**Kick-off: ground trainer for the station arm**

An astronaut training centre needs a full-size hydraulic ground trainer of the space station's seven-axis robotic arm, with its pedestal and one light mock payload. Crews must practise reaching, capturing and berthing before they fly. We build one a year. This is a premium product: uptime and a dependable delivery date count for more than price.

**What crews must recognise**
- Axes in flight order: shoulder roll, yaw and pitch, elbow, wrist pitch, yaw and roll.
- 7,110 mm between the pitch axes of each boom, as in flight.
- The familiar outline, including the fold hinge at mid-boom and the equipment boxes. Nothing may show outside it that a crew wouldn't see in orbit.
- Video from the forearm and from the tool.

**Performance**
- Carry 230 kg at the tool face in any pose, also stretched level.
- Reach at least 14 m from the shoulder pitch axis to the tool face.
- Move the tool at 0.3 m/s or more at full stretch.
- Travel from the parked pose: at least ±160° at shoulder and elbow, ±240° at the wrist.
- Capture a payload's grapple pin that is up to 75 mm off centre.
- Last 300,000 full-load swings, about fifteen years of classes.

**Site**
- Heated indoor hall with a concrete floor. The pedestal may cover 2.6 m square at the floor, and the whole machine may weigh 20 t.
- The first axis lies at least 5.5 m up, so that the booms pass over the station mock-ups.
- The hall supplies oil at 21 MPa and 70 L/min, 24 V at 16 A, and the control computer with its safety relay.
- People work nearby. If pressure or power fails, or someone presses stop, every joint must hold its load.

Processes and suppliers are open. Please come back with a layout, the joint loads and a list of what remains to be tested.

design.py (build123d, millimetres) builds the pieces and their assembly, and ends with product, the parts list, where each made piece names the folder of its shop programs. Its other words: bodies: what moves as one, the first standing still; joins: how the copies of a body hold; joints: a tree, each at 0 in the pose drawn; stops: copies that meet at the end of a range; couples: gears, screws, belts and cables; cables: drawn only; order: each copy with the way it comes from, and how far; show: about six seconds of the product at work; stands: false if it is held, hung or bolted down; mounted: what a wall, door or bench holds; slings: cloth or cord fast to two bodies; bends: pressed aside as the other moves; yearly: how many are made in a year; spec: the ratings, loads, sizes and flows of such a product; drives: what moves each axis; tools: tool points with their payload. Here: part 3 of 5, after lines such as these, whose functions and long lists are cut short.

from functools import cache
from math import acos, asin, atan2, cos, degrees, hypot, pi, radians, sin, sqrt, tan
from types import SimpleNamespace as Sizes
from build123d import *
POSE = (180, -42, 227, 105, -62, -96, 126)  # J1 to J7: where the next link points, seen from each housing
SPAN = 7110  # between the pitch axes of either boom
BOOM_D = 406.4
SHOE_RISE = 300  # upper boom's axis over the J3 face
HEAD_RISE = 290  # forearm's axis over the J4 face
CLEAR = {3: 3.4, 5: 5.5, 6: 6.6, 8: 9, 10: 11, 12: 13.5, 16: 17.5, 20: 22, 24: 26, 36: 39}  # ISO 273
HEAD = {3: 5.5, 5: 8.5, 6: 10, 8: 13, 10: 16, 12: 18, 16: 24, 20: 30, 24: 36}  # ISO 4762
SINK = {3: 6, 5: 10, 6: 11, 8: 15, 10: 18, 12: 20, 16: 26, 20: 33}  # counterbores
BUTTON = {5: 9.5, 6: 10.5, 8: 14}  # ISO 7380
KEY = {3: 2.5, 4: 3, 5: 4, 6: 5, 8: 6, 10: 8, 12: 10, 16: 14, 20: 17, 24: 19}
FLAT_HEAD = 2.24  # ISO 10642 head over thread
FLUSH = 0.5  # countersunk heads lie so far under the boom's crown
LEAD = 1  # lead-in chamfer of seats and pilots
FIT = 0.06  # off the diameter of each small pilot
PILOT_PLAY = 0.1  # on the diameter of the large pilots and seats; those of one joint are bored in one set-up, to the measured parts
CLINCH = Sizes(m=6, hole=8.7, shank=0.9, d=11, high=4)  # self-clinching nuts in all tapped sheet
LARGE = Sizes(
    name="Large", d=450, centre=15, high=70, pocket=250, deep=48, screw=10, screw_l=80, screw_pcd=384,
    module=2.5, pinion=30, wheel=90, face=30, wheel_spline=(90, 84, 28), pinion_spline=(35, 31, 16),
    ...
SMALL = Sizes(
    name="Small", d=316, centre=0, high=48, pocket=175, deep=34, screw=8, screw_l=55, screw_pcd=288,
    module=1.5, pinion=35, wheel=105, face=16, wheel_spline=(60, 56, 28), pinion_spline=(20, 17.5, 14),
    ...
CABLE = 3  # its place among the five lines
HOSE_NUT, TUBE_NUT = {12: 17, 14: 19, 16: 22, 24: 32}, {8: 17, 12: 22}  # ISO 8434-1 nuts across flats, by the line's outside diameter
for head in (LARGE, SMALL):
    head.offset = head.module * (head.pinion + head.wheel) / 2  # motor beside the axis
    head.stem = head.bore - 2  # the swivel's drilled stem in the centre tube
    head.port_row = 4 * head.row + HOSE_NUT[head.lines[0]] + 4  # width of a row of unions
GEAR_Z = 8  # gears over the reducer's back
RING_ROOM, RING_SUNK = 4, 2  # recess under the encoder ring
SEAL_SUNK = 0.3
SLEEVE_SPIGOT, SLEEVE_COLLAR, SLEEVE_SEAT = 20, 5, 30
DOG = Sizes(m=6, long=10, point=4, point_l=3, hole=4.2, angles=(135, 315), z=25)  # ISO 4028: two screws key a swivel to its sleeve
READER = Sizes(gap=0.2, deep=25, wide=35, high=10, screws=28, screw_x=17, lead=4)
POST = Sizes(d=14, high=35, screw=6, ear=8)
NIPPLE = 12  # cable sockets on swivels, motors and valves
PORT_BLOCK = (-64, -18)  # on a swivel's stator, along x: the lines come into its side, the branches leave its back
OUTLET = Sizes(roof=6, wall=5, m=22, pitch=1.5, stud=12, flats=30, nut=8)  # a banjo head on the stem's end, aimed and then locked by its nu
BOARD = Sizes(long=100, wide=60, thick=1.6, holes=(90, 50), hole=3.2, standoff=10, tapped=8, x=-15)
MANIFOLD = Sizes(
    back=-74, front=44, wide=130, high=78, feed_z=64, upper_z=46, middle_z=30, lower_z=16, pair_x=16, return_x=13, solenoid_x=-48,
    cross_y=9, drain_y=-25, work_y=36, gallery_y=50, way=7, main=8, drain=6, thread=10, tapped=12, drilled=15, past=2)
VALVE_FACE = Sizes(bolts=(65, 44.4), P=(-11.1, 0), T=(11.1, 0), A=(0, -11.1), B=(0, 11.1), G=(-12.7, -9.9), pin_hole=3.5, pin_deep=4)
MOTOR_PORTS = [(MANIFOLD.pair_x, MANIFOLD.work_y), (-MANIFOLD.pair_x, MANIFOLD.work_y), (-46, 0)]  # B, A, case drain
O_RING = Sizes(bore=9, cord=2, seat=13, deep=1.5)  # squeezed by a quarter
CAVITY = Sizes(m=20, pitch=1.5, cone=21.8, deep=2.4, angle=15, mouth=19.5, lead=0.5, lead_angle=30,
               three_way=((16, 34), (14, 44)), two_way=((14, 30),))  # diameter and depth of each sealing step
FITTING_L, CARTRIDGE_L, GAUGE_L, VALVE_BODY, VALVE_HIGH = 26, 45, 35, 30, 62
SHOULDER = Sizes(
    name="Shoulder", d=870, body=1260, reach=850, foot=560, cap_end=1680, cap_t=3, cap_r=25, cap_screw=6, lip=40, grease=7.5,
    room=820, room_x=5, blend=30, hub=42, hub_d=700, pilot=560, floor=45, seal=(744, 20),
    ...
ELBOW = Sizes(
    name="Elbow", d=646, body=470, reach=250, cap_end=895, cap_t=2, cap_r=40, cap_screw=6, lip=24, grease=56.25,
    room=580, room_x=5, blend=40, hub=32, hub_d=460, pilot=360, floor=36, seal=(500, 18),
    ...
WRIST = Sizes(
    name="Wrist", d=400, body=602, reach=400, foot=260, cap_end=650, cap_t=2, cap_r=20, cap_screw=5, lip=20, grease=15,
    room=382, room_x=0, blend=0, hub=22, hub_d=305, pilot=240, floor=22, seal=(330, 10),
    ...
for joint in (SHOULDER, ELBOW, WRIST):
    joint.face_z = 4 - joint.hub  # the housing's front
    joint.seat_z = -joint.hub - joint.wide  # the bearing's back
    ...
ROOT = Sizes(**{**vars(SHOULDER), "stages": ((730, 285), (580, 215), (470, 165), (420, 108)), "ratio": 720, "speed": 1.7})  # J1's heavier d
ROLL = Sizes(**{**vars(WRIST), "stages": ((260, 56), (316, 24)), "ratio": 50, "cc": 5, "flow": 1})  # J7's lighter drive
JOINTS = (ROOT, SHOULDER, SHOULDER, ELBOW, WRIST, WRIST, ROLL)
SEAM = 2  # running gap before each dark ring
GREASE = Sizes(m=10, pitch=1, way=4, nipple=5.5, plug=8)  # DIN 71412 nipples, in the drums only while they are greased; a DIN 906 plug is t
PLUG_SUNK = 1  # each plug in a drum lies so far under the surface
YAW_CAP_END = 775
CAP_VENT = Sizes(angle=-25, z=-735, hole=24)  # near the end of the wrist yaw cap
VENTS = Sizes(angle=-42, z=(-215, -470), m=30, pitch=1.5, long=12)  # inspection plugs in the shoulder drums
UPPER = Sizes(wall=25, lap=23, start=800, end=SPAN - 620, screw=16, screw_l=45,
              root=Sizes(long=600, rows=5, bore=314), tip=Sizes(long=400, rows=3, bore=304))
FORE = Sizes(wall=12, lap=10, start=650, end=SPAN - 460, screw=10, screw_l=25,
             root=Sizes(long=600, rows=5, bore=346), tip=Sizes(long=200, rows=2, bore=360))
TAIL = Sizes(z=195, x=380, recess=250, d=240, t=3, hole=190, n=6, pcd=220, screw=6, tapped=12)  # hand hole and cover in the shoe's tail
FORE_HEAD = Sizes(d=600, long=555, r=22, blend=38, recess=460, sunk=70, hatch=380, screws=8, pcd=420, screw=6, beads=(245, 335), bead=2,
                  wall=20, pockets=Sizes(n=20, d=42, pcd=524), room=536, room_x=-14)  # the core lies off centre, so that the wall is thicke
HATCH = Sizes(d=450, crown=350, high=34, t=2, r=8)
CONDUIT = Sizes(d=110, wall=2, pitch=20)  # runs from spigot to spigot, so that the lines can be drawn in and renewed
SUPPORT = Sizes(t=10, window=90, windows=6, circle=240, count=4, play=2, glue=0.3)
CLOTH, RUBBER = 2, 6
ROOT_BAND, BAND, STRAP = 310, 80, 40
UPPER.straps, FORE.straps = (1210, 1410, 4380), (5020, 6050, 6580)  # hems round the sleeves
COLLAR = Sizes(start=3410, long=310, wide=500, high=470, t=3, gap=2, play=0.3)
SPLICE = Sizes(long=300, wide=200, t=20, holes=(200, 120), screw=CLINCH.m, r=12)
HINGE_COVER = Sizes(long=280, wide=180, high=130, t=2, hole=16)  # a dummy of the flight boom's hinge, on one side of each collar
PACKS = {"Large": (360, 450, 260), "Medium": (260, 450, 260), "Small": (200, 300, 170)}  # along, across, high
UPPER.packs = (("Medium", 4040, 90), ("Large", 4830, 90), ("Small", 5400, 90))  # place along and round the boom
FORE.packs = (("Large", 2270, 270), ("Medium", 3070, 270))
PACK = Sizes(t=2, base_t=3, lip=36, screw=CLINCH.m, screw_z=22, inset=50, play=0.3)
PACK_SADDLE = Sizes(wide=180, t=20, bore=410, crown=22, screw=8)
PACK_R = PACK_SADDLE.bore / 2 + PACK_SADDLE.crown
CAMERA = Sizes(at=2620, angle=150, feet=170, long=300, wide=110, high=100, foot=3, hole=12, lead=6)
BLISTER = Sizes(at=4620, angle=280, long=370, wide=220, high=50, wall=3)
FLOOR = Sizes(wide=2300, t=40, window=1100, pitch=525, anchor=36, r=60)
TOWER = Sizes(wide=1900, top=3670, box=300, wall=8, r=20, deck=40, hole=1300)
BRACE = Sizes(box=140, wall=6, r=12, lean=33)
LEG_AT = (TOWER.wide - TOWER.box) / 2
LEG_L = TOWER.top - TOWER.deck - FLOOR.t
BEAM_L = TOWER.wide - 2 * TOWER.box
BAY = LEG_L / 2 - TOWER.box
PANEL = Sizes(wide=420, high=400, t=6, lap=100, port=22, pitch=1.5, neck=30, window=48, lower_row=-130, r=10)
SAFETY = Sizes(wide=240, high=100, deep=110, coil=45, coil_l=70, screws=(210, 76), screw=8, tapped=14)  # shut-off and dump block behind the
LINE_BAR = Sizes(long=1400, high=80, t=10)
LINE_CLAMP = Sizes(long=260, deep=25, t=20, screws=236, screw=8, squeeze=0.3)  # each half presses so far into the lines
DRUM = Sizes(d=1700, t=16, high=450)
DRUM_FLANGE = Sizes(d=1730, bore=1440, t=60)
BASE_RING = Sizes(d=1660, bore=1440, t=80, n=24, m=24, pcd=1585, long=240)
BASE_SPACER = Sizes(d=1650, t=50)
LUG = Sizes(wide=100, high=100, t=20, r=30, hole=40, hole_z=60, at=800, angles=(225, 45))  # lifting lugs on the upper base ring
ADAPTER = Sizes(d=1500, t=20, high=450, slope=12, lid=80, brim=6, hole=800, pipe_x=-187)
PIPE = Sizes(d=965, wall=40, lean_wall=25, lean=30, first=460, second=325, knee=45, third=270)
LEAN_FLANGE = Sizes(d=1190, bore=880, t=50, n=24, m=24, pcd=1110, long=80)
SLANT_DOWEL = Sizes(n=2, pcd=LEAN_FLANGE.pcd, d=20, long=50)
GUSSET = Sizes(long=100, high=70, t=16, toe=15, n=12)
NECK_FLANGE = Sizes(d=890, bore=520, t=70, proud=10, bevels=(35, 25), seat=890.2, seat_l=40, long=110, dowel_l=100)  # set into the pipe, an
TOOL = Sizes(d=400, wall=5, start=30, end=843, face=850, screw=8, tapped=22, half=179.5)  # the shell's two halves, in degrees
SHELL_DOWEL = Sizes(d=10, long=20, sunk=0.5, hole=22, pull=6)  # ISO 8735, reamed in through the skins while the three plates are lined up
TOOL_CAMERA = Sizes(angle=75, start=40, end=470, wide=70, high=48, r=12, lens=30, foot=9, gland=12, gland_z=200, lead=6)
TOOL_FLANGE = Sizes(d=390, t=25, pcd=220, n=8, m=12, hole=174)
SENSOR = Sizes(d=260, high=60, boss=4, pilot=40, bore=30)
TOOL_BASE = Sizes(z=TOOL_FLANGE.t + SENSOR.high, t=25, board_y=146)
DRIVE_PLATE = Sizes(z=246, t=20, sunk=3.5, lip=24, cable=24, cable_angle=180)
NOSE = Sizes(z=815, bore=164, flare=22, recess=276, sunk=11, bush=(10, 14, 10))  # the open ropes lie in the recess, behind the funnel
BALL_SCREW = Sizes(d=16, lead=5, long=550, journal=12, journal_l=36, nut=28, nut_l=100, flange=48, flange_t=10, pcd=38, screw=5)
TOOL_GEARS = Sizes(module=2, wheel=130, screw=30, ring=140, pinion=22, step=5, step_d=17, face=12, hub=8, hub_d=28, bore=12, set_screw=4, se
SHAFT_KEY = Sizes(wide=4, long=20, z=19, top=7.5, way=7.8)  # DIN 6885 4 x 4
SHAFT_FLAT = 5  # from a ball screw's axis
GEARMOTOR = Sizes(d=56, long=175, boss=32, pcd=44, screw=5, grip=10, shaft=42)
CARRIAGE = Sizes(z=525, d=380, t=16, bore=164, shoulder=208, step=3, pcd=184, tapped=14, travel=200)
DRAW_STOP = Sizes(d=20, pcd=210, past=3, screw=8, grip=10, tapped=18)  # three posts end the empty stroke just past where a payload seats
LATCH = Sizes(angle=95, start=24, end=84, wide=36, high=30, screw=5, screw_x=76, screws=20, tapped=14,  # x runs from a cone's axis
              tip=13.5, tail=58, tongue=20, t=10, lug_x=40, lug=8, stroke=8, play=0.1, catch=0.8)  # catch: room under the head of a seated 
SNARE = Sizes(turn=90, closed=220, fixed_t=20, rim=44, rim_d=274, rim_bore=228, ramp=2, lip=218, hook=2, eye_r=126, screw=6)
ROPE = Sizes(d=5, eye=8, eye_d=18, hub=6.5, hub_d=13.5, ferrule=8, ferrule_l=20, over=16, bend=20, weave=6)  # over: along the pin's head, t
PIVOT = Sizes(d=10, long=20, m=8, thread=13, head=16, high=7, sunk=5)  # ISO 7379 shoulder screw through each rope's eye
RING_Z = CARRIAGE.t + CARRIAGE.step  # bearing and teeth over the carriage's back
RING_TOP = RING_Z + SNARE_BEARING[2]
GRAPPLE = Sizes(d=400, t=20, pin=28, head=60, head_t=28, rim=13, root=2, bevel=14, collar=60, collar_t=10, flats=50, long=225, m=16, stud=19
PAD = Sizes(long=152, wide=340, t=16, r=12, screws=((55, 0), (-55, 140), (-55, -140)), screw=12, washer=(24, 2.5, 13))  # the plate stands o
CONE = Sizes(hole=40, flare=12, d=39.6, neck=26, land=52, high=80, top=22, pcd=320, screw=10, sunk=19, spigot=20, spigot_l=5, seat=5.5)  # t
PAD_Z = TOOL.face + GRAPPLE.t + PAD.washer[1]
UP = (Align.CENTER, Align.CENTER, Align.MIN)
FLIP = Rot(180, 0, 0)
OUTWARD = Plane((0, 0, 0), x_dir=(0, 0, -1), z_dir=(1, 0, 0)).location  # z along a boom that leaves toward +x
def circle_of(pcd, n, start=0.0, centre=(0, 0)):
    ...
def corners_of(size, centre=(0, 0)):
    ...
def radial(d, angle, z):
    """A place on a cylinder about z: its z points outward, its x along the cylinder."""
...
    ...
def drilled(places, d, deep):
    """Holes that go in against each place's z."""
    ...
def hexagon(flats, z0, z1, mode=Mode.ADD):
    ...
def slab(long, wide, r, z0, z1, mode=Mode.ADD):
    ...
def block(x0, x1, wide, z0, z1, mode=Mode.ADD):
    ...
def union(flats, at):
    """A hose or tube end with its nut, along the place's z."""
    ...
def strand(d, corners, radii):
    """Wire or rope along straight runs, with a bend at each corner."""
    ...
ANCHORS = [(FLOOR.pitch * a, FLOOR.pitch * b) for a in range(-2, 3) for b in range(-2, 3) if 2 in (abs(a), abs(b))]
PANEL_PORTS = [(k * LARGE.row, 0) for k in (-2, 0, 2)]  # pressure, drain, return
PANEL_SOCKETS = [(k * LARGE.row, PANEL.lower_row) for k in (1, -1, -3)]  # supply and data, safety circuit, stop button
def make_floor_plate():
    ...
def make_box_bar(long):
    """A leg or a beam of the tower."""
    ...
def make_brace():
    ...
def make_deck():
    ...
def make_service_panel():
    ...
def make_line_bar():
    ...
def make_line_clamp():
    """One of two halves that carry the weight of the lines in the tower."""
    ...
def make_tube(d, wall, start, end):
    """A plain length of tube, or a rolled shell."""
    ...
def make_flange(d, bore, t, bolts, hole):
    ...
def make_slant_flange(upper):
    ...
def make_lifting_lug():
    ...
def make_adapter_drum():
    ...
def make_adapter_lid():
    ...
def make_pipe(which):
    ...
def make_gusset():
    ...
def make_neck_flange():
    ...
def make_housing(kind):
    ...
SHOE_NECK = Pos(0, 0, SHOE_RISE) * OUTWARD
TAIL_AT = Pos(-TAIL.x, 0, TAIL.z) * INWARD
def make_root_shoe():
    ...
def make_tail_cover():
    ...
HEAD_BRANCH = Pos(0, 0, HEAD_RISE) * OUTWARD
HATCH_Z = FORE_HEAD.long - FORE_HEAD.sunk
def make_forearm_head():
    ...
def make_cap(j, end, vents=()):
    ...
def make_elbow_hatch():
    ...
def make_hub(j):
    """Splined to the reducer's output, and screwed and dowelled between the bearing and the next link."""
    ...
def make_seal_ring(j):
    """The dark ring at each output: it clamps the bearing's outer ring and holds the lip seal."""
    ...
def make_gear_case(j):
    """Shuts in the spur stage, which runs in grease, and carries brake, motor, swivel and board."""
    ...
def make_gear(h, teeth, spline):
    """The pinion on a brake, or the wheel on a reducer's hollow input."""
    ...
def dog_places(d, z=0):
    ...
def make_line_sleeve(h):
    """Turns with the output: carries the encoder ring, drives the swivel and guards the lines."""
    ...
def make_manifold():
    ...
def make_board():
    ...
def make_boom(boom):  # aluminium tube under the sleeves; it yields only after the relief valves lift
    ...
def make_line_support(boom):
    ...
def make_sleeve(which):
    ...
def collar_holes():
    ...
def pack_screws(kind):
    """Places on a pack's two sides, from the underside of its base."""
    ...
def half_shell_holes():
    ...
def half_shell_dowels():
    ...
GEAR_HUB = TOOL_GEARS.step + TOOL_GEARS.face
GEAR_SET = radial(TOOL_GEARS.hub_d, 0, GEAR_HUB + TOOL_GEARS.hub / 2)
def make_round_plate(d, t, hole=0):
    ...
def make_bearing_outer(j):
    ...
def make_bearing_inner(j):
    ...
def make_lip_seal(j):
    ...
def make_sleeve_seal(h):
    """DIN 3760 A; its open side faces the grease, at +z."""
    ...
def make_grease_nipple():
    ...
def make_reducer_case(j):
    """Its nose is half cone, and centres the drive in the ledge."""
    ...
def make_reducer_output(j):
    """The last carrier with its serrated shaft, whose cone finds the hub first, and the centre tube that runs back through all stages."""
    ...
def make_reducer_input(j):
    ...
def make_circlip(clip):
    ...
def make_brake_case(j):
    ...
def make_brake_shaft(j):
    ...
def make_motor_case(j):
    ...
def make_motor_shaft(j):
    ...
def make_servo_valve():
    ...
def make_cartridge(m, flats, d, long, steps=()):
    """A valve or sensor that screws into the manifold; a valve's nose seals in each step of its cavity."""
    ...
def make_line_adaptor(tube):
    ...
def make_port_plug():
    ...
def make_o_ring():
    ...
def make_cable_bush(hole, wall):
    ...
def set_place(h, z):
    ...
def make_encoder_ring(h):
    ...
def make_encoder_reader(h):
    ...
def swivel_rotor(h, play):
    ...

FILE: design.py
def make_swivel_stator(h):
    inlet = radial(-2 * PORT_BLOCK[0], 180, h.swivel_l / 2)
    with BuildPart() as stator:
        disc(h.swivel_d, 0, h.swivel_l)
        slab(18, 2 * h.ear + 18, 8, 0, POST.ear)
        block(*PORT_BLOCK, h.port_row, (h.swivel_l - h.row) / 2, h.swivel_l)
        for k, d in enumerate(h.lines):
            union(HOSE_NUT[d], inlet * Pos(0, (k - 2) * h.row))
        for x, y in branch_outlets(h):
            union(TUBE_NUT[h.tube], Pos(x, y, h.swivel_l))
        disc(14, -4, NIPPLE, at=radial(h.swivel_d, 90, h.swivel_l - 25))  # the slip ring's socket for the board
        turned(swivel_rotor(h, 0.1), Mode.SUBTRACT)
        holes(swivel_ears(h), CLEAR[POST.screw], 0, POST.ear)
    return stator.part


def stem_end(j):
    """From a swivel's foot to where its stem ends, in front of the hub."""
    h = j.head
    return back_of(j) - h.high - POST.high - h.outlet_z - h.outlet_t + OUTLET.roof


def make_swivel_rotor(j):
    """Its stem carries the four oil ways and the cable through the centre tube; J7's has no stem and no oil ways."""
    h, socket, end = j.head, SLEEVE_SEAT - POST.high, stem_end(j)
    with BuildPart() as rotor:
        turned([(0, socket + 1), (h.sleeve, socket + 1), (h.sleeve, socket - 10), (h.sleeve + 16, socket - 10), (h.sleeve + 16, -1), (h.sleeve, -1), *swivel_rotor(h, 0)[2:]])
        drilled(dog_places(h.sleeve + 16, -POST.high), DOG.m, 10)
        if j is not ROLL:
            turned([(0, socket + 1), (h.stem, socket + 1), (h.stem, end + LEAD), (h.stem - 2 * LEAD, end), (0, end)])
            disc(OUTLET.m, end - OUTLET.roof - OUTLET.stud, end)
    return rotor.part


def make_swivel_outlet(h):
    """Brings the stem's oil ways out to a row of unions in the next link; the cable leaves through the stud."""
    top = h.outlet_z + h.outlet_t
    with BuildPart() as outlet:
        block(-h.stem / 2 - OUTLET.wall, h.outlet_x + h.row / 2, h.port_row, h.outlet_z, top)
        disc(h.stem + FIT, h.outlet_z, top - OUTLET.roof, Mode.SUBTRACT)
        disc(OUTLET.m + 0.5, h.outlet_z, top, Mode.SUBTRACT)
        for k, d in enumerate(h.lines):
            if k != CABLE:
                union(HOSE_NUT[d], Pos(h.outlet_x, (2 - k) * h.row, top))
    return outlet.part


def make_force_sensor():
    f, s = TOOL_FLANGE, SENSOR
    with BuildPart() as sensor:
        disc(s.d, 0, s.high)
        disc(f.hole - PILOT_PLAY, -s.boss, 0)
        disc(s.pilot - FIT, s.high, s.high + s.boss)
        disc(s.bore, -s.boss, s.high + s.boss, Mode.SUBTRACT)
        holes(bolts_of(f), CLEAR[f.m], 0, s.high)
        holes(bolts_of(f), SINK[f.m], 14, s.high)
        holes(bolts_of(f, True), f.m, s.high - 22, s.high)
    return sensor.part


def make_gearmotor():
    g = GEARMOTOR
    with BuildPart() as motor:
        turned([(0, -g.long), (g.d - 10, -g.long), (g.d - 10, 22 - g.long), (g.d - 4, 22 - g.long), (g.d - 4, -62), (g.d, -62), (g.d, 0), (g.boss, 0), (g.boss, 4),
                (TOOL_GEARS.bore + 0.1, 4), (TOOL_GEARS.bore + 0.1, -20), (0, -20)])
        holes(circle_of(g.pcd, 4, 45), g.screw, -10, 0)
    return motor.part


def make_gearmotor_shaft():
    with BuildPart() as shaft:
        disc(TOOL_GEARS.bore - 0.02, -20, GEARMOTOR.shaft)
        with Locations((SHAFT_KEY.top / 2, 0, SHAFT_KEY.z)):  # sold with its key
            Box(SHAFT_KEY.top, SHAFT_KEY.wide, SHAFT_KEY.long, align=UP)
    return shaft.part


def make_latch_case():
    c = LATCH
    with BuildPart() as case:
        block(c.start, c.end, c.wide, 0, c.high)
        block(c.start, c.tail + c.stroke + 1, c.tongue + 2 * c.play, 0, c.t + 2 * c.play, Mode.SUBTRACT)
        block(c.lug_x, c.lug_x + c.lug + c.stroke, c.lug + 2 * c.play, 0, c.t + c.lug + 1, Mode.SUBTRACT)
        holes(LATCH_SCREWS, CLEAR[c.screw], 0, c.high)
    return case.part


def make_latch_bolt():
    """Springs in between a cone's head and the nose ring; the solenoid draws it back by its lug."""
    c = LATCH
    with BuildPart() as bolt:
        block(c.tip, c.tail, c.tongue, c.play, c.t + c.play)
        chamfer(bolt.edges().filter_by(Axis.Y).group_by(Axis.X)[0], LEAD)
        block(c.lug_x, c.lug_x + c.lug, c.lug, c.t, c.t + c.lug)
    return bolt.part


def make_tool_camera():
    """Lies along the shell and looks past the nose at the payload's target; z = 0 is the shell's crown."""
    c = TOOL_CAMERA
    with BuildPart() as camera:
        block(c.start, c.end, c.wide, -c.r, c.high)
        fillet(camera.edges().group_by(Axis.Z)[-1].filter_by(Axis.X), c.r)
        disc(TOOL.d, 0, TOOL.end, Mode.SUBTRACT, Pos(0, 0, -TOOL.d / 2) * OUTWARD)
        rounds_at([(c.gland_z, 0)], c.gland, -NIPPLE, 1)
        disc(c.lens, c.end - 10, c.end, Mode.SUBTRACT, Pos(0, 0, c.high / 2) * OUTWARD)
        holes(TOOL_CAMERA_SCREWS, CLEAR[TOOL.screw], -c.r, c.foot)
        holes(TOOL_CAMERA_SCREWS, SINK[TOOL.screw], c.foot, c.high)
    return camera.part


def make_ball_screw():
    s = BALL_SCREW
    with BuildPart() as screw:
        turned([(0, -s.journal_l - 14), (10, -s.journal_l - 14), (10, -s.journal_l), (s.journal - 0.01, -s.journal_l), (s.journal - 0.01, 0), (s.d, 0), (s.d, s.long),
                (NOSE.bush[0] - FIT, s.long), (NOSE.bush[0] - FIT, s.long + 12), (0, s.long + 12)])
        with Locations((SHAFT_FLAT + s.journal / 2, 0, -s.journal_l)):
            Box(s.journal, s.journal, 10, align=UP, mode=Mode.SUBTRACT)
    return screw.part


def make_ball_nut():
    s = BALL_SCREW
    with BuildPart() as nut:
        turned([(s.d + 0.4, -s.flange_t), (s.flange, -s.flange_t), (s.flange, 0), (s.nut, 0), (s.nut, s.nut_l - s.flange_t), (s.d + 0.4, s.nut_l - s.flange_t)])
        holes(circle_of(s.pcd, 4, 45), CLEAR[s.screw], -s.flange_t, 0)
    return nut.part


def make_ball_race(size, outer):
    """One ring of a ball bearing; the balls are drawn as a ridge on the inner ring."""
    bore, d, wide = size
    land, track, edge = (bore + d) / 2 + 0.1 * outer, (bore + d) / 2 + 3 + 0.1 * outer, d if outer else bore
    with BuildPart() as ring:
        turned([(edge, 0), (land, 0), (land, wide / 2 - 2), (track, wide / 2), (land, wide / 2 + 2), (land, wide), (edge, wide)])
    return ring.part


def make_snare_rope():
    """Wire rope with a cranked, swaged eye at each end, as it lies under load: over the head's rim, round the pin, and over the next rope."""
    r, level = ROPE, TOOL.face - GRAPPLE.long - CARRIAGE.z - RING_TOP + ROPE.d / 2
    meets, leaves = degrees(acos(2 * ROPE_R / CARRIAGE.pcd)), SNARE.closed - degrees(acos(ROPE_R / SNARE.eye_r))
    beside = lambda angle, along, z: Vector(ROPE_R, along, z).rotate(Axis.Z, angle)
    ends = [spots(eye, (r.eye_d / 2 - 0.5, 0, r.hub + r.eye / 2))[0] for eye in EYES.values()]
    bends = [beside(meets, -r.over, level), beside(meets, ROPE_R * tan(radians(leaves - meets) / 2), level),
             beside(leaves, ROPE_R * tan(radians(120 - leaves + meets) / 2), level + r.weave)]
    with BuildPart() as rope:
        strand(r.d, [ends[0], *bends, ends[1]], (r.bend, GRAPPLE.pin / 2, r.bend))
        for eye, end, bend in zip(EYES.values(), ends, bends[::2]):
            disc(r.ferrule, -0.5, r.ferrule_l, at=Plane(end, z_dir=bend - end).location)
            turned([(0, 0), (r.hub_d, 0), (r.hub_d, r.hub), (r.eye_d, r.hub), (r.eye_d, r.hub + r.eye), (0, r.hub + r.eye)], at=eye)
            disc(PIVOT.d + 0.2, 0, PIVOT.long, Mode.SUBTRACT, eye)
    return rope.part


def make_camera():
    c = CAMERA
    with BuildPart() as camera:
        slab(c.feet + 30, 80, 8, 0, c.foot)
        slab(c.wide, c.long, 12, c.foot, c.foot + c.high)
        disc(70, 0, 70, at=radial(c.long, 90, c.foot + c.high / 2))  # lens hood
        disc(60, 40, 70, Mode.SUBTRACT, radial(c.long, 90, c.foot + c.high / 2))
        holes(circle_of(c.feet, 2), CLEAR[PACK_SADDLE.screw], 0, c.foot)
    return camera.part


def make_panel_part(front, bore=0, neck=PANEL.neck):
    """A coupling, socket or button with an M22 neck; front: its corners outside."""
    with BuildPart() as part:
        turned([(bore, -neck), (PANEL.port, -neck), (PANEL.port, 0), *front, (bore, front[-1][1])])
    return part.part


def make_coupling(d, long, bore):
    return make_panel_part([(32, 0), (32, 16), (26, 16), (26, 22), (d, 22), (d, long)], bore, SAFETY.tapped - 2)


def make_safety_block():
    """z = 0 lies on the panel's back."""
    s = SAFETY
    with BuildPart() as unit:
        block(-s.wide / 2, s.wide / 2, s.high, -s.deep, 0)
        disc(s.coil, -s.wide / 2 - s.coil_l, s.wide / 2 + s.coil_l, at=Pos(0, 0, -s.deep / 2) * OUTWARD)
        for k, d in enumerate(LARGE.lines):
            if k != CABLE:
                union(HOSE_NUT[d], Pos((k - 2) * LARGE.row, 0, -s.deep) * FLIP)
        holes(PANEL_PORTS, PANEL.port, -s.tapped, 0)
        holes(corners_of(s.screws), s.screw, -s.tapped, 0)
    return unit.part


# ================================================================ fasteners
def make_cap_screw(m, long):
    with BuildPart() as screw:
        turned([(0, -long), (m, -long), (m, 0), (HEAD[m], 0), (HEAD[m], m), (0, m)])
        hexagon(KEY[m], 0.45 * m, m, Mode.SUBTRACT)
    return screw.part


def make_button_screw(m, long):
    with BuildPart() as screw:
        turned([(0, -long), (m, -long), (m, 0), (BUTTON[m], 0), (BUTTON[m], 0.15 * m), (0.8 * m, 0.55 * m), (0, 0.55 * m)])
        hexagon(KEY[m] - 1, 0.15 * m, m, Mode.SUBTRACT)
    return screw.part


def make_countersunk_screw(m, long):
    with BuildPart() as screw:
        turned([(0, -long), (m, -long), (m, (1 - FLAT_HEAD) * m / 2), (FLAT_HEAD * m, 0), (0, 0)])
        hexagon(0.65 * m, -0.4 * m, 0, Mode.SUBTRACT)
    return screw.part


def make_hex_bolt(m, long):
    with BuildPart() as bolt:
        disc(m, -long, 0)
        hexagon(1.5 * m, 0, 0.625 * m)
    return bolt.part


def make_set_screw(m, long):
    with BuildPart() as screw:
        disc(m, -long, 0)
        hexagon(m / 2, -long / 3, 0, Mode.SUBTRACT)
    return screw.part


def make_nut(m, flats, high):
    with BuildPart() as nut:
        hexagon(flats, 0, high)
        disc(m, 0, high, Mode.SUBTRACT)
    return nut.part


def make_dog_screw():
    with BuildPart() as screw:
        add(make_set_screw(DOG.m, DOG.long - DOG.point_l))
        disc(DOG.point, -DOG.long, DOG.point_l - DOG.long)
    return screw.part


def make_pivot_screw():
    p = PIVOT
    with BuildPart() as screw:
        turned([(0, -p.thread), (p.m, -p.thread), (p.m, 0), (p.d - 0.02, 0), (p.d - 0.02, p.long), (p.head, p.long), (p.head, p.long + p.high), (0, p.long + p.high)])
        hexagon(5, p.long + 2.8, p.long + p.high, Mode.SUBTRACT)
    return screw.part


def make_lock_nut():
    with BuildPart() as nut:
        add(make_nut(10, 16, 8.4))
        turned([(10, 8.4), (15, 8.4), (12.8, 11.4), (10, 11.4)])
    return nut.part


def make_clinch_nut():
    c = CLINCH
    with BuildPart() as nut:
        turned([(c.m, -c.shank), (c.hole, -c.shank), (c.hole, 0), (c.d, 0), (c.d, c.high), (c.m, c.high)])
    return nut.part


def make_dowel(d, long):
    with BuildPart() as dowel:
        disc(d, 0, long)
        chamfer(dowel.edges().filter_by(GeomType.CIRCLE), LEAD)
    return dowel.part


def make_pull_dowel():
    s = SHELL_DOWEL
    with BuildPart() as dowel:
        add(make_dowel(s.d, s.long))
        disc(s.pull, s.long / 2, s.long, Mode.SUBTRACT)
    return dowel.part


def make_standoff():
    with BuildPart() as standoff:
        hexagon(5.5, 0, BOARD.standoff)
        disc(3, -6, 0)
        disc(3, BOARD.standoff - 7, BOARD.standoff, Mode.SUBTRACT)
    return standoff.part


def make_anchor():
    """What stands above the floor of a foundation bolt, with its washer and nut."""
    with BuildPart() as anchor:
        disc(FLOOR.anchor, -FLOOR.t, 55)
        disc(66, 0, 5)
        hexagon(55, 5, 36)
    return anchor.part

# ================================================================ places
def on(frames, points=((0, 0),), z=0, turn=Location()):
    """Each point of a pattern in each frame."""
    return [frame * Pos(x, y, z) * turn for frame in frames for x, y in points]


def each(frames, places):
    return [frame * place for frame in frames for place in places]


GROUND = [Location()]
SIDES = [Rot(0, 0, 90 * k) for k in range(4)]
RINGS_Z = TOWER.top + DRUM.high + DRUM_FLANGE.t
ADAPTER_Z = RINGS_Z + 2 * BASE_RING.t + BASE_SPACER.t
LID = Pos(0, 0, ADAPTER_Z + ADAPTER.high) * Rot(0, -ADAPTER.slope, 0)
LEAN = LID * Pos(ADAPTER.pipe_x, 0, ADAPTER.lid) * Rot(0, -PIPE.lean, 0)
SLANT = LEAN * Pos(0, 0, PIPE.first)
KNEE = SLANT * Pos(0, 0, PIPE.second) * Rot(0, PIPE.knee, 0)
MOUNT = KNEE * Pos(0, 0, PIPE.third) * Rot(0, 0, 180)
PANEL_AT = Plane((TOWER.wide / 2, 0, FLOOR.t + BAY + PANEL.lap - PANEL.high / 2), x_dir=(0, 1, 0), z_dir=(1, 0, 0)).location
LINE_BAR_AT = Plane((-LINE_CLAMP.deep - LINE_BAR.t, 0, TOWER.top + LINE_BAR.high / 2), x_dir=(0, 1, 0), z_dir=(1, 0, 0)).location

# From each output face to the next joint's
LINKS = (seat_of(SHOULDER).inverse(),) * 3 + (Pos(SPAN, 0, SHOE_RISE + ELBOW.reach), Pos(SPAN, 0, HEAD_RISE + WRIST.reach)) + (seat_of(WRIST).inverse(),) * 2
FIXED, TURNED = [], []  # each joint's frame on its housing, and on its hub
for link, angle in zip(LINKS, POSE):
    FIXED.append((TURNED or [MOUNT])[-1] * link)
    TURNED.append(FIXED[-1] * Rot(0, 0, angle))
BACKS = [f * Pos(0, 0, back_of(j)) * FLIP for f, j in zip(FIXED, JOINTS)]  # the reducer's back, z toward the cap
TOPS = [f * Pos(0, 0, j.head.high) for f, j in zip(BACKS, JOINTS)]  # the gear case's outer face
BRAKES = [f * Pos(j.head.offset, 0) for f, j in zip(TOPS, JOINTS)]
MOTORS = [f * Pos(0, 0, j.head.brake_l) for f, j in zip(BRAKES, JOINTS)]
BLOCKS = [f * Pos(0, 0, j.motor_l) for f, j in zip(MOTORS, JOINTS)]
SWIVELS = on(TOPS, z=POST.high)
UPPER.at, FORE.at, HAND = TURNED[2] * SHOE_NECK, TURNED[3] * HEAD_BRANCH, TURNED[6]
BOARDS = [f * Pos(BOARD.x, j.head.board_y, BOARD.standoff) for f, j in zip(TOPS, JOINTS)]
BOARDS += [HAND * Rot(0, 0, angle) * Pos(0, TOOL_BASE.board_y, TOOL_BASE.z + TOOL_BASE.t + BOARD.standoff) for angle in (0, 180)]
COLLARS = [boom.at * Pos(0, 0, COLLAR.start + COLLAR.long / 2) for boom in (UPPER, FORE)]
SPLICES = each(COLLARS, [radial(COLLAR.wide, angle, 0) for angle in (90, 270)])
HINGED = (1, 2)  # the splice plates that carry a hinge cover
HINGE_COVERS = on([SPLICES[k] for k in HINGED], z=SPLICE.t + HINGE_COVER.high, turn=FLIP)
PACK_AT = {kind: [boom.at * radial(2 * PACK_R, angle, at) for boom in (UPPER, FORE) for k, at, angle in boom.packs if k == kind] for kind in PACKS}
SADDLES = [boom.at * radial(2 * PACK_R, *spot) for boom in (UPPER, FORE) for spot in saddle_spots(boom)]
CAMERA_AT = FORE.at * radial(2 * PACK_R, CAMERA.angle, CAMERA.at)
BLISTER_AT = UPPER.at * radial(BOOM_D + 2 * CLOTH, BLISTER.angle, BLISTER.at)
SLIDE = HAND * Pos(0, 0, CARRIAGE.z)
GEARMOTORS = [HAND * Pos(0, 0, DRIVE_PLATE.z + DRIVE_PLATE.t) * FLIP, SLIDE * Pos(*SNARE_MOTOR)]
SIDE_ON = Rot(90, 0, 0)
S, E, W, BIG, LITTLE = slice(0, 3), slice(3, 4), slice(4, 7), slice(0, 4), slice(4, 7)  # which joints share a size


def meshed(teeth, wheel, angle=0):
    """The turn of a gear that stands at that angle beside a wheel with a tooth on +x."""
    return Rot(0, 0, angle + 180 + 180 / teeth + angle * wheel / teeth)


SPINDLES = [HAND * Pos(x, y, DRIVE_PLATE.z + DRIVE_PLATE.sunk) * meshed(TOOL_GEARS.screw, TOOL_GEARS.wheel, 120 * k) for k, (x, y) in enumerate(BALL_SCREWS)]
TOOL_SHAFTS = [GEARMOTORS[0], GEARMOTORS[1] * meshed(TOOL_GEARS.pinion, TOOL_GEARS.ring, 180)]
TOOL_WHEELS = on(TOOL_SHAFTS[:1], z=DRIVE_PLATE.t - DRIVE_PLATE.sunk) + on(TOOL_SHAFTS[1:], z=RING_Z - TOOL_GEARS.step) + on(SPINDLES, turn=FLIP)
COLLAR_HALVES = each(COLLARS, [radial(COLLAR.high, angle, 0) * FLIP for angle in (0, 180)])


def supports_of(boom):
    start, end = conduit_ends(boom)
    return [boom.at * Pos(0, 0, start + k * (end - SUPPORT.t - start) / (SUPPORT.count - 1)) for k in range(SUPPORT.count)]


def ports_of(kind, blocks=BLOCKS):
    return each(blocks, [port[0] for port in manifold_ports()[kind]])


# Fasteners and screwed-in parts: each comes in along its own z. Screws and bolts are of class 10.9, those round the joints 12.9, and go in with medium threadlocker.
# Parts that share dowels are clamped on their pilots and reamed together to H7; the m6 pins are driven in.
AT = {
    "Anchor": on(GROUND, ANCHORS, FLOOR.t),
    "Base bolt": on(GROUND, bolts_of(BASE_RING, True), ADAPTER_Z),
    "Slant bolt": on([SLANT], bolts_of(LEAN_FLANGE, True), LEAN_FLANGE.t),
    "Mount screw": on([MOUNT], bolts_of(SHOULDER.inner), -NECK_FLANGE.t, FLIP),
    "Slant dowel": on([SLANT], bolts_of(SLANT_DOWEL), -SLANT_DOWEL.long / 2),
    "Panel nut": on([PANEL_AT], PANEL_SOCKETS, 0, FLIP),
    "Safety block screw": on([PANEL_AT], corners_of(SAFETY.screws), PANEL.t),
    "Clamp screw": on([LINE_BAR_AT], circle_of(LINE_CLAMP.screws, 2), LINE_BAR.t + 2 * LINE_CLAMP.deep),
    "Mount dowel": on([MOUNT], hub_dowels(SHOULDER), SHOULDER.dowel.proud, FLIP),
    "Grease nipple": [top * Pos(*j.head.fill) for top, j in zip(TOPS, JOINTS)],
    "Grease plug": [p for f, top, j in zip(FIXED, TOPS, JOINTS) for p in (top * Pos(*j.head.vent), *on(each([f], grease_holes(j)), z=-PLUG_SUNK))],
    "Inspection plug": on(each(FIXED[S], vent_holes(SHOULDER)) + each(FIXED[E], vent_holes(ELBOW)), z=-PLUG_SUNK),
    "Tail screw": on([TURNED[2] * TAIL_AT], bolts_of(TAIL), TAIL.t),
    "Large cap screw": each(FIXED[S], cap_holes(SHOULDER)) + each(FIXED[E], cap_holes(ELBOW)),
    "Small cap screw": each(FIXED[W], cap_holes(WRIST)),
    "Hatch screw": on(TURNED[E], circle_of(FORE_HEAD.pcd, FORE_HEAD.screws), HATCH_Z + HATCH.t),
    "Valve screw": on(BLOCKS, corners_of(VALVE_FACE.bolts), MANIFOLD.high + VALVE_BODY),
    "Large line adaptor": ports_of("fitting", BLOCKS[BIG]),
    "Line adaptor": ports_of("fitting", BLOCKS[LITTLE]) + ports_of("brake"),
    "Outlet nut": [f * Pos(0, 0, j.head.outlet_z + j.head.outlet_t) for f, j in zip(TURNED, JOINTS[:-1])],
    "Holding valve": ports_of("holding"),
    "Relief valve": ports_of("relief"),
    "Port plug": ports_of("plug"),
    "Port seal": on(BLOCKS, MOTOR_PORTS, O_RING.deep - O_RING.cord / 2, FLIP),
    "Pressure sensor": ports_of("sensor"),
    "Brake solenoid": ports_of("solenoid"),
    "Reader screw": [p for f, j in zip(TOPS, JOINTS) for p in on([f], reader_screws(j.head), READER.high)],
    "Swivel post": [p for f, j in zip(TOPS, JOINTS) for p in on([f], swivel_ears(j.head))],
    "Swivel screw": [p for f, j in zip(SWIVELS, JOINTS) for p in on([f], swivel_ears(j.head), POST.ear)],
    "Sleeve set screw": [f * set_place(j.head, 14) for f, j in zip(TOPS, JOINTS)],
    "Dog screw": [f * p for f, j in zip(TOPS, JOINTS) for p in dog_places(j.head.sleeve + 2 * (DOG.long - DOG.point_l))],
    "Standoff": on(BOARDS, corners_of(BOARD.holes), -BOARD.standoff),
    "Board screw": on(BOARDS, corners_of(BOARD.holes), BOARD.thick),
    "Upper boom screw": on(each([UPPER.at], boom_holes(UPPER)), z=-FLUSH),
    "Forearm screw": on(each([FORE.at], boom_holes(FORE)), z=-FLUSH),
    "Splice screw": on(SPLICES, corners_of(SPLICE.holes), SPLICE.t),
    "Collar nut": on(each(COLLAR_HALVES, collar_holes()), z=-COLLAR.t, turn=FLIP),
    "Pack nut": [p for kind in PACKS for p in on(each(PACK_AT[kind], pack_screws(kind)), z=-PACK.t - PACK.play - PACK.base_t, turn=FLIP)],
    "Saddle washer": on(SADDLES, z=BOOM_D / 2 - PACK_R),
    "Saddle screw": on(SADDLES, z=PACK.base_t),
    "Pack screw": [p for kind in PACKS for p in each(PACK_AT[kind], pack_screws(kind))],
    "Sensor screw": on([HAND], bolts_of(TOOL_FLANGE), TOOL_FLANGE.t + 14),
    "Tool base screw": on([HAND], bolts_of(TOOL_FLANGE, True), TOOL_BASE.z + TOOL_BASE.t),
    "Shell screw": [HAND * half * p for half in SIDES[::2] for p in half_shell_holes()
                    if all(((half * p).position - held.position).length > 1 for held in on([TOOL_CAMERA_AT], TOOL_CAMERA_SCREWS))],
    "Shell dowel": on(each(each([HAND], SIDES[::2]), half_shell_dowels()), z=-SHELL_DOWEL.sunk - SHELL_DOWEL.long),
    "Tool camera screw": on([HAND * TOOL_CAMERA_AT], TOOL_CAMERA_SCREWS, TOOL_CAMERA.foot),
    "Draw stop screw": on([HAND], DRAW_STOPS, DRIVE_PLATE.z + DRIVE_PLATE.t - DRAW_STOP.grip, FLIP),
    "Latch screw": on(each([HAND], LATCHES), LATCH_SCREWS, LATCH.high),
    "Gearmotor screw": on(GEARMOTORS, circle_of(GEARMOTOR.pcd, 4, 45), GEARMOTOR.grip),
    "Gear set screw": [f * GEAR_SET * Pos(0, 0, r + TOOL_GEARS.set_l - TOOL_GEARS.hub_d / 2) for f, r in zip(TOOL_WHEELS, [SHAFT_KEY.top] * 2 + [SHAFT_FLAT] * 3)],
    "Spindle nut": on(TOOL_WHEELS[2:], z=GEAR_HUB + TOOL_GEARS.hub),
    "Ball nut screw": on([SLIDE], NUT_SCREWS, -BALL_SCREW.flange_t, FLIP),
    "Ring screw": on([SLIDE], RING_SCREWS, RING_TOP + SNARE.fixed_t - SNARE.screw - 1),
    "Pivot screw": on([SLIDE], FIXED_EYES, RING_TOP + SNARE.fixed_t - PIVOT.sunk) + on([SLIDE], TURNING_EYES, RING_TOP + SNARE.rim - PIVOT.sunk),
    "Pad washer": on([HAND], PAD.screws, PAD_Z, FLIP),
    "Pad screw": on([HAND], PAD.screws, TOOL.face + PAD.screw + 1, FLIP),
    "Locating cone": on([HAND], CONES, TOOL.face, FLIP),
    "Cone screw": on([HAND], CONES, TOOL.face - CONE.high + CONE.sunk, FLIP)}
for j, which in ((SHOULDER, S), (ELBOW, E), (WRIST, W)):
    AT[f"{j.name} flange screw"] = on(TURNED[which], bolts_of(j.inner), j.seat_z, FLIP)
    AT[f"{j.name} bearing screw"] = on(FIXED[which], bolts_of(j.outer), -SEAM - j.outer.m - 1)
    AT[f"{j.name} reducer screw"] = on(FIXED[which], reducer_bolts(j), j.ledge_z - j.flange, FLIP)
    AT[f"{j.name} reducer dowel"] = on(FIXED[which], ledge_dowels(j), j.ledge_z - j.flange + j.pins.long, FLIP)
    AT[f"{j.name} hub dowel"] = on(TURNED[which], hub_dowels(j), -j.hub)
for h, which in ((LARGE, BIG), (SMALL, LITTLE)):
    h.mesh = meshed(h.pinion, h.wheel)
    AT[f"{h.name} case screw"] = on(TOPS[which], case_screws(h), -h.screw - 1)
    AT[f"{h.name} motor screw"] = [p for f, j in zip(MOTORS[which], JOINTS[which]) for p in on([f], motor_bolts(j.mount), h.flange)]

if __name__ == "__main__":
    def at(places, piece):
        return [place * piece for place in places]

    assembly = Compound(children=[
        Location() * make_floor_plate(),  # Floor plate-1
        *at(AT["Anchor"], make_anchor()),  # Anchor
        *at(on(SIDES, [(LEG_AT, LEG_AT)], FLOOR.t), make_box_bar(LEG_L)),  # Tower leg
        *at([p for k in (1, 2) for p in on(SIDES, [(LEG_AT, BEAM_L / 2)], FLOOR.t + (k * LEG_L - TOWER.box) / 2, SIDE_ON)], make_box_bar(BEAM_L)),  # Tower beam
        *at([p for k in (0, 1) for p in on(SIDES, [(LEG_AT, 0)], FLOOR.t + (k * LEG_L + BAY) / 2, Rot(0, 0, 90 + 180 * k) * Rot(0, BRACE.lean, 0))], make_brace()),  # Tower brace
        Pos(0, 0, TOWER.top - TOWER.deck) * make_deck(),  # Deck-1
        LINE_BAR_AT * make_line_bar(),  # Line bar-1
        *at(on(SIDES[1::2], z=TOWER.top + (LINE_BAR.high - LINE_CLAMP.t) / 2), make_line_clamp()),  # Line clamp
        *at(AT["Clamp screw"], make_cap_screw(8, 60)),  # Clamp screw
        PANEL_AT * make_service_panel(),  # Service panel-1
        PANEL_AT * make_safety_block(),  # Safety block-1
        *at(AT["Safety block screw"], make_cap_screw(SAFETY.screw, 16)),  # Safety block screw
        PANEL_AT * Pos(*PANEL_PORTS[0]) * make_coupling(36, 60, 14),  # Coupling-1
        PANEL_AT * Pos(*PANEL_PORTS[1]) * make_coupling(30, 38, 15),  # Drain union-1
        PANEL_AT * Pos(*PANEL_PORTS[2]) * make_coupling(46, 70, 15),  # Return coupling-1
        PANEL_AT * Pos(*PANEL_SOCKETS[0], PANEL.t) * make_panel_part([(30, 0), (30, 4), (24, 4), (24, 22)]),  # Panel socket-1
        PANEL_AT * Pos(*PANEL_SOCKETS[1], PANEL.t) * make_panel_part([(30, 0), (30, 4), (18, 4), (18, 18)]),  # Safety socket-1
        PANEL_AT * Pos(*PANEL_SOCKETS[2], PANEL.t) * make_panel_part([(30, 0), (30, 10), (20, 10), (20, 20), (40, 20), (40, 28), (26, 34)]),  # Stop button-1
        *at(AT["Panel nut"], make_nut(PANEL.port, 30, 8)),  # Panel nut
        Pos(0, 0, TOWER.top) * make_tube(DRUM.d, DRUM.t, 0, DRUM.high),  # Pedestal drum-1
        Pos(0, 0, TOWER.top + DRUM.high) * make_flange(DRUM_FLANGE.d, DRUM_FLANGE.bore, DRUM_FLANGE.t, BASE_RING, BASE_RING.m),  # Drum flange-1
        *at([Pos(0, 0, RINGS_Z), Pos(0, 0, ADAPTER_Z - BASE_RING.t)], make_flange(BASE_RING.d, BASE_RING.bore, BASE_RING.t, BASE_RING, CLEAR[BASE_RING.m])),  # Base ring
        Pos(0, 0, RINGS_Z + BASE_RING.t) * make_flange(BASE_SPACER.d, BASE_RING.bore, BASE_SPACER.t, BASE_RING, CLEAR[BASE_RING.m]),  # Base spacer-1
        *at(AT["Base bolt"], make_hex_bolt(BASE_RING.m, BASE_RING.long)),  # Base bolt
        *at([Rot(0, 0, angle + 90) * Pos(0, -LUG.at, ADAPTER_Z) * SIDE_ON for angle in LUG.angles], make_lifting_lug()),  # Lifting lug
        Pos(0, 0, ADAPTER_Z) * make_adapter_drum(),  # Adapter drum-1
        LID * make_adapter_lid(),  # Adapter lid-1
        LEAN * make_pipe("lean"),  # Lean pipe-1
        SLANT * Pos(0, 0, -LEAN_FLANGE.t) * make_slant_flange(False),  # Lower slant flange-1
        SLANT * make_slant_flange(True),  # Upper slant flange-1
        *at(AT["Slant dowel"], make_dowel(SLANT_DOWEL.d, SLANT_DOWEL.long)),  # Slant dowel
        *at(AT["Slant bolt"], make_hex_bolt(LEAN_FLANGE.m, LEAN_FLANGE.long)),  # Slant bolt
        *at([SLANT * Rot(0, 0, 360 * k / GUSSET.n) * Pos(PIPE.d / 2, GUSSET.t / 2, LEAN_FLANGE.t) * SIDE_ON for k in range(GUSSET.n)], make_gusset()),  # Gusset
        SLANT * make_pipe("knee"),  # Knee pipe-1
        KNEE * make_pipe("neck"),  # Neck pipe-1
        MOUNT * make_neck_flange(),  # Neck flange-1
        *at(AT["Mount screw"], make_cap_screw(SHOULDER.inner.m, NECK_FLANGE.long)),  # Mount screw
        *at(AT["Mount dowel"], make_dowel(SHOULDER.dowel.d, NECK_FLANGE.dowel_l)),  # Mount dowel
        *at(FIXED[S], make_housing("shoulder")),  # Shoulder housing
        *at(FIXED[S], make_cap(SHOULDER, SHOULDER.cap_end)),  # Shoulder cap
        *at(AT["Inspection plug"], make_set_screw(VENTS.m, VENTS.long)),  # Inspection plug
        TURNED[2] * make_root_shoe(),  # Root shoe-1
        TURNED[2] * TAIL_AT * make_tail_cover(),  # Tail cover-1
        *at(AT["Tail screw"], make_button_screw(TAIL.screw, 12)),  # Tail screw
        FIXED[3] * make_housing("elbow"),  # Elbow housing-1
        FIXED[3] * make_cap(ELBOW, ELBOW.cap_end),  # Elbow cap-1
        TURNED[3] * make_forearm_head(),  # Forearm head-1
        TURNED[3] * Pos(0, 0, HATCH_Z) * FLIP * make_elbow_hatch(),  # Elbow hatch-1
        FIXED[4] * make_housing("pitch"),  # Wrist pitch housing-1
        *at(FIXED[5:], make_housing("wrist")),  # Wrist housing
        *at(FIXED[4::2], make_cap(WRIST, WRIST.cap_end)),  # Wrist cap
        FIXED[5] * make_cap(WRIST, YAW_CAP_END, [CAP_VENT_AT]),  # Wrist yaw cap-1
        FIXED[5] * CAP_VENT_AT * make_cable_bush(CAP_VENT.hole, WRIST.cap_t + 0.3),  # Cap vent-1
        *at(AT["Large cap screw"], make_button_screw(6, 12)),  # Large cap screw
        *at(AT["Small cap screw"], make_button_screw(5, 10)),  # Small cap screw
        *at(AT["Hatch screw"], make_button_screw(6, 12)),  # Hatch screw
        *at(AT["Grease nipple"], make_grease_nipple()),  # Grease nipple
        *at(AT["Grease plug"], make_set_screw(GREASE.m, GREASE.plug)),  # Grease plug
        *at(FIXED[S], make_bearing_outer(SHOULDER)),  # Shoulder bearing outer
        *at(TURNED[S], make_bearing_inner(SHOULDER)),  # Shoulder bearing inner
        *at(TURNED[S], make_hub(SHOULDER)),  # Shoulder hub
        *at(FIXED[S], make_seal_ring(SHOULDER)),  # Shoulder seal ring
        *at(FIXED[S], make_lip_seal(SHOULDER)),  # Shoulder lip seal
        *at(AT["Shoulder flange screw"], make_cap_screw(SHOULDER.inner.m, SHOULDER.inner.long)),  # Shoulder flange screw
        *at(AT["Shoulder bearing screw"], make_cap_screw(SHOULDER.outer.m, SHOULDER.outer.long)),  # Shoulder bearing screw
        *at(AT["Shoulder reducer screw"], make_cap_screw(SHOULDER.outer.m, SHOULDER.outer.short)),  # Shoulder reducer screw
        *at(AT["Shoulder reducer dowel"], make_dowel(SHOULDER.pins.d, SHOULDER.pins.long)),  # Shoulder reducer dowel
        *at(AT["Shoulder hub dowel"], make_dowel(SHOULDER.dowel.d, SHOULDER.dowel.long)),  # Shoulder hub dowel
        *at(FIXED[E], make_bearing_outer(ELBOW)),  # Elbow bearing outer
        *at(TURNED[E], make_bearing_inner(ELBOW)),  # Elbow bearing inner
        *at(TURNED[E], make_hub(ELBOW)),  # Elbow hub
        *at(FIXED[E], make_seal_ring(ELBOW)),  # Elbow seal ring
        *at(FIXED[E], make_lip_seal(ELBOW)),  # Elbow lip seal
        *at(AT["Elbow flange screw"], make_cap_screw(ELBOW.inner.m, ELBOW.inner.long)),  # Elbow flange screw
        *at(AT["Elbow bearing screw"], make_cap_screw(ELBOW.outer.m, ELBOW.outer.long)),  # Elbow bearing screw
        *at(AT["Elbow reducer screw"], make_cap_screw(ELBOW.outer.m, ELBOW.outer.short)),  # Elbow reducer screw
        *at(AT["Elbow reducer dowel"], make_dowel(ELBOW.pins.d, ELBOW.pins.long)),  # Elbow reducer dowel
        *at(AT["Elbow hub dowel"], make_dowel(ELBOW.dowel.d, ELBOW.dowel.long)),  # Elbow hub dowel
        *at(FIXED[W], make_bearing_outer(WRIST)),  # Wrist bearing outer
        *at(TURNED[W], make_bearing_inner(WRIST)),  # Wrist bearing inner
        *at(TURNED[W], make_hub(WRIST)),  # Wrist hub
        *at(FIXED[W], make_seal_ring(WRIST)),  # Wrist seal ring
        *at(FIXED[W], make_lip_seal(WRIST)),  # Wrist lip seal
        *at(AT["Wrist flange screw"], make_cap_screw(WRIST.inner.m, WRIST.inner.long)),  # Wrist flange screw
        *at(AT["Wrist bearing screw"], make_cap_screw(WRIST.outer.m, WRIST.outer.long)),  # Wrist bearing screw
        *at(AT["Wrist reducer screw"], make_cap_screw(WRIST.outer.m, WRIST.outer.short)),  # Wrist reducer screw
        *at(AT["Wrist reducer dowel"], make_dowel(WRIST.pins.d, WRIST.pins.long)),  # Wrist reducer dowel
        *at(AT["Wrist hub dowel"], make_dowel(WRIST.dowel.d, WRIST.dowel.long)),  # Wrist hub dowel
        *at(FIXED[:1], make_reducer_case(ROOT)),  # Shoulder roll reducer case
        *at(TURNED[:1], make_reducer_output(ROOT)),  # Shoulder roll reducer output
        *at(BACKS[:1], make_reducer_input(ROOT)),  # Shoulder roll reducer input
        *at(FIXED[1:3], make_reducer_case(SHOULDER)),  # Shoulder reducer case
        *at(TURNED[1:3], make_reducer_output(SHOULDER)),  # Shoulder reducer output
        *at(BACKS[1:3], make_reducer_input(SHOULDER)),  # Shoulder reducer input
        *at(MOTORS[S], make_motor_case(SHOULDER)),  # Shoulder motor case
        *at(on(MOTORS[S], turn=SHOULDER.head.mesh), make_motor_shaft(SHOULDER)),  # Shoulder motor shaft
        *at(FIXED[E], make_reducer_case(ELBOW)),  # Elbow reducer case
        *at(TURNED[E], make_reducer_output(ELBOW)),  # Elbow reducer output
        *at(BACKS[E], make_reducer_input(ELBOW)),  # Elbow reducer input
        *at(MOTORS[E], make_motor_case(ELBOW)),  # Elbow motor case
        *at(on(MOTORS[E], turn=ELBOW.head.mesh), make_motor_shaft(ELBOW)),  # Elbow motor shaft
        *at(FIXED[4:6], make_reducer_case(WRIST)),  # Wrist reducer case
        *at(TURNED[4:6], make_reducer_output(WRIST)),  # Wrist reducer output
        *at(BACKS[4:6], make_reducer_input(WRIST)),  # Wrist reducer input
        *at(MOTORS[4:6], make_motor_case(WRIST)),  # Wrist motor case
        *at(on(MOTORS[4:6], turn=WRIST.head.mesh), make_motor_shaft(WRIST)),  # Wrist motor shaft
        *at(FIXED[6:], make_reducer_case(ROLL)),  # Roll reducer case
        *at(TURNED[6:], make_reducer_output(ROLL)),  # Roll reducer output
        *at(BACKS[6:], make_reducer_input(ROLL)),  # Roll reducer input
        *at(MOTORS[6:], make_motor_case(ROLL)),  # Roll motor case
        *at(on(MOTORS[6:], turn=ROLL.head.mesh), make_motor_shaft(ROLL)),  # Roll motor shaft
        *at(BACKS[S], make_gear_case(SHOULDER)),  # Large gear case
        *at(BACKS[E], make_gear_case(ELBOW)),  # Elbow gear case
        *at(BACKS[BIG], make_line_sleeve(LARGE)),  # Large line sleeve
        *at(on(TOPS[BIG], z=-RING_SUNK - SEAL_SUNK, turn=FLIP), make_sleeve_seal(LARGE)),  # Large sleeve seal
        *at(on(BACKS[BIG], z=GEAR_Z), make_gear(LARGE, LARGE.wheel, LARGE.wheel_spline)),  # Large wheel
        *at(on(BACKS[BIG], z=GEAR_Z + LARGE.face), make_circlip(LARGE.wheel_clip)),  # Large wheel circlip
        *at(on(BACKS[BIG], [(LARGE.offset, 0)], GEAR_Z, LARGE.mesh), make_gear(LARGE, LARGE.pinion, LARGE.pinion_spline)),  # Large pinion
        *at(on(BACKS[BIG], [(LARGE.offset, 0)], GEAR_Z, FLIP), make_circlip(LARGE.pinion_clip)),  # Large pinion circlip
        *at(BRAKES[S], make_brake_case(SHOULDER)),  # Large brake case
        *at(on(BRAKES[S], turn=LARGE.mesh), make_brake_shaft(SHOULDER)),  # Large brake shaft
        *at(BRAKES[E], make_brake_case(ELBOW)),  # Elbow brake case
        *at(on(BRAKES[E], turn=LARGE.mesh), make_brake_shaft(ELBOW)),  # Elbow brake shaft
        *at(TOPS[BIG], make_encoder_ring(LARGE)),  # Large encoder ring
        *at(TOPS[BIG], make_encoder_reader(LARGE)),  # Large encoder reader
        *at(SWIVELS[:1], make_swivel_stator(LARGE)),  # Shoulder roll swivel stator
        *at(SWIVELS[:1], make_swivel_rotor(ROOT)),  # Shoulder roll swivel rotor
        *at(SWIVELS[1:3], make_swivel_stator(LARGE)),  # Large swivel stator
        *at(SWIVELS[1:3], make_swivel_rotor(SHOULDER)),  # Large swivel rotor
        *at(SWIVELS[E], make_swivel_stator(LARGE)),  # Elbow swivel stator
        *at(SWIVELS[E], make_swivel_rotor(ELBOW)),  # Elbow swivel rotor
        *at(TURNED[BIG], make_swivel_outlet(LARGE)),  # Large swivel outlet
        *at(AT["Large case screw"], make_cap_screw(LARGE.screw, LARGE.screw_l)),  # Large case screw
        *at(AT["Large motor screw"], make_cap_screw(LARGE.bolt, LARGE.bolt_l)),  # Large motor screw
        *at(BACKS[LITTLE], make_gear_case(WRIST)),  # Small gear case
        *at(BACKS[LITTLE], make_line_sleeve(SMALL)),  # Small line sleeve
        *at(on(TOPS[LITTLE], z=-RING_SUNK - SEAL_SUNK, turn=FLIP), make_sleeve_seal(SMALL)),  # Small sleeve seal
        *at(on(BACKS[LITTLE], z=GEAR_Z), make_gear(SMALL, SMALL.wheel, SMALL.wheel_spline)),  # Small wheel
        *at(on(BACKS[LITTLE], z=GEAR_Z + SMALL.face), make_circlip(SMALL.wheel_clip)),  # Small wheel circlip
        *at(on(BACKS[LITTLE], [(SMALL.offset, 0)], GEAR_Z, SMALL.mesh), make_gear(SMALL, SMALL.pinion, SMALL.pinion_spline)),  # Small pinion
        *at(on(BACKS[LITTLE], [(SMALL.offset, 0)], GEAR_Z, FLIP), make_circlip(SMALL.pinion_clip)),  # Small pinion circlip
        *at(BRAKES[4:6], make_brake_case(WRIST)),  # Small brake case
        *at(on(BRAKES[4:6], turn=SMALL.mesh), make_brake_shaft(WRIST)),  # Small brake shaft
        *at(BRAKES[6:], make_brake_case(ROLL)),  # Roll brake case
        *at(on(BRAKES[6:], turn=SMALL.mesh), make_brake_shaft(ROLL)),  # Roll brake shaft
        *at(TOPS[LITTLE], make_encoder_ring(SMALL)),  # Small encoder ring
        *at(TOPS[LITTLE], make_encoder_reader(SMALL)),  # Small encoder reader
        *at(SWIVELS[4:6], make_swivel_stator(SMALL)),  # Small swivel stator
        *at(SWIVELS[4:6], make_swivel_rotor(WRIST)),  # Small swivel rotor
        *at(SWIVELS[6:], make_swivel_stator(SMALL)),  # Roll swivel stator
        *at(SWIVELS[6:], make_swivel_rotor(ROLL)),  # Roll swivel rotor
        *at(TURNED[4:6], make_swivel_outlet(SMALL)),  # Small swivel outlet
        *at(AT["Outlet nut"], make_nut(OUTLET.m, OUTLET.flats, OUTLET.nut)),  # Outlet nut

        *at(AT["Small case screw"], make_cap_screw(SMALL.screw, SMALL.screw_l)),  # Small case screw
        *at(AT["Small motor screw"], make_cap_screw(SMALL.bolt, SMALL.bolt_l)),  # Small motor screw
        *at(BLOCKS, make_manifold()),  # Manifold
        *at(on(BLOCKS[S], z=MANIFOLD.high), make_servo_valve()),  # Servo valve
        *at(on(BLOCKS[E], z=MANIFOLD.high), make_servo_valve()),  # Elbow servo valve
        *at(on(BLOCKS[4:6], z=MANIFOLD.high), make_servo_valve()),  # Wrist servo valve
        *at(on(BLOCKS[6:], z=MANIFOLD.high), make_servo_valve()),  # Roll servo valve
        *at(AT["Valve screw"], make_cap_screw(8, 120)),  # Valve screw
        *at(AT["Large line adaptor"], make_line_adaptor(LARGE.tube)),  # Large line adaptor
        *at(AT["Line adaptor"], make_line_adaptor(SMALL.tube)),  # Line adaptor
        *at(AT["Holding valve"], make_cartridge(CAVITY.m, 24, 20, 32, steps=CAVITY.three_way)),  # Holding valve
        *at(AT["Relief valve"], make_cartridge(CAVITY.m, 24, 20, 32, steps=CAVITY.two_way)),  # Relief valve
        *at(AT["Port plug"], make_port_plug()),  # Port plug
        *at(AT["Port seal"], make_o_ring()),  # Port seal
        *at(AT["Pressure sensor"], make_cartridge(10, 17, 16, GAUGE_L)),  # Pressure sensor
        *at(AT["Brake solenoid"], make_cartridge(CAVITY.m, 24, 30, CARTRIDGE_L, steps=CAVITY.three_way)),  # Brake solenoid
        *at(AT["Reader screw"], make_cap_screw(3, 16)),  # Reader screw
        *at(AT["Swivel post"], make_round_plate(POST.d, POST.high, CLEAR[POST.screw])),  # Swivel post
        *at(AT["Swivel screw"], make_cap_screw(6, 55)),  # Swivel screw
        *at(AT["Sleeve set screw"], make_set_screw(4, 8)),  # Sleeve set screw
        *at(AT["Dog screw"], make_dog_screw()),  # Dog screw
        *at(BOARDS[:7], make_board()),  # Joint board
        *at(BOARDS[7:], make_board()),  # Tool board
        *at(AT["Standoff"], make_standoff()),  # Standoff
        *at(AT["Board screw"], make_cap_screw(3, 6)),  # Board screw
        UPPER.at * make_boom(UPPER),  # Upper boom-1
        *at(supports_of(UPPER), make_line_support(UPPER)),  # Upper line support
        UPPER.at * make_tube(CONDUIT.d, CONDUIT.wall, *conduit_ends(UPPER)),  # Upper conduit-1
        *at(AT["Upper boom screw"], make_countersunk_screw(UPPER.screw, UPPER.screw_l)),  # Upper boom screw
        FORE.at * make_boom(FORE),  # Forearm boom-1
        *at(supports_of(FORE), make_line_support(FORE)),  # Forearm line support
        FORE.at * make_tube(CONDUIT.d, CONDUIT.wall, *conduit_ends(FORE)),  # Forearm conduit-1
        *at(AT["Forearm screw"], make_countersunk_screw(FORE.screw, FORE.screw_l)),  # Forearm screw
        UPPER.at * make_sleeve("root"),  # Root sleeve-1
        UPPER.at * make_sleeve("upper"),  # Upper sleeve-1
        FORE.at * make_sleeve("fore"),  # Fore sleeve-1
        FORE.at * make_sleeve("tip"),  # Tip sleeve-1
        *at([boom.at * Pos(0, 0, z) for boom in (UPPER, FORE) for z in boom.straps], make_tube(BOOM_D + 4 * CLOTH, CLOTH, 0, STRAP)),  # Sleeve hem
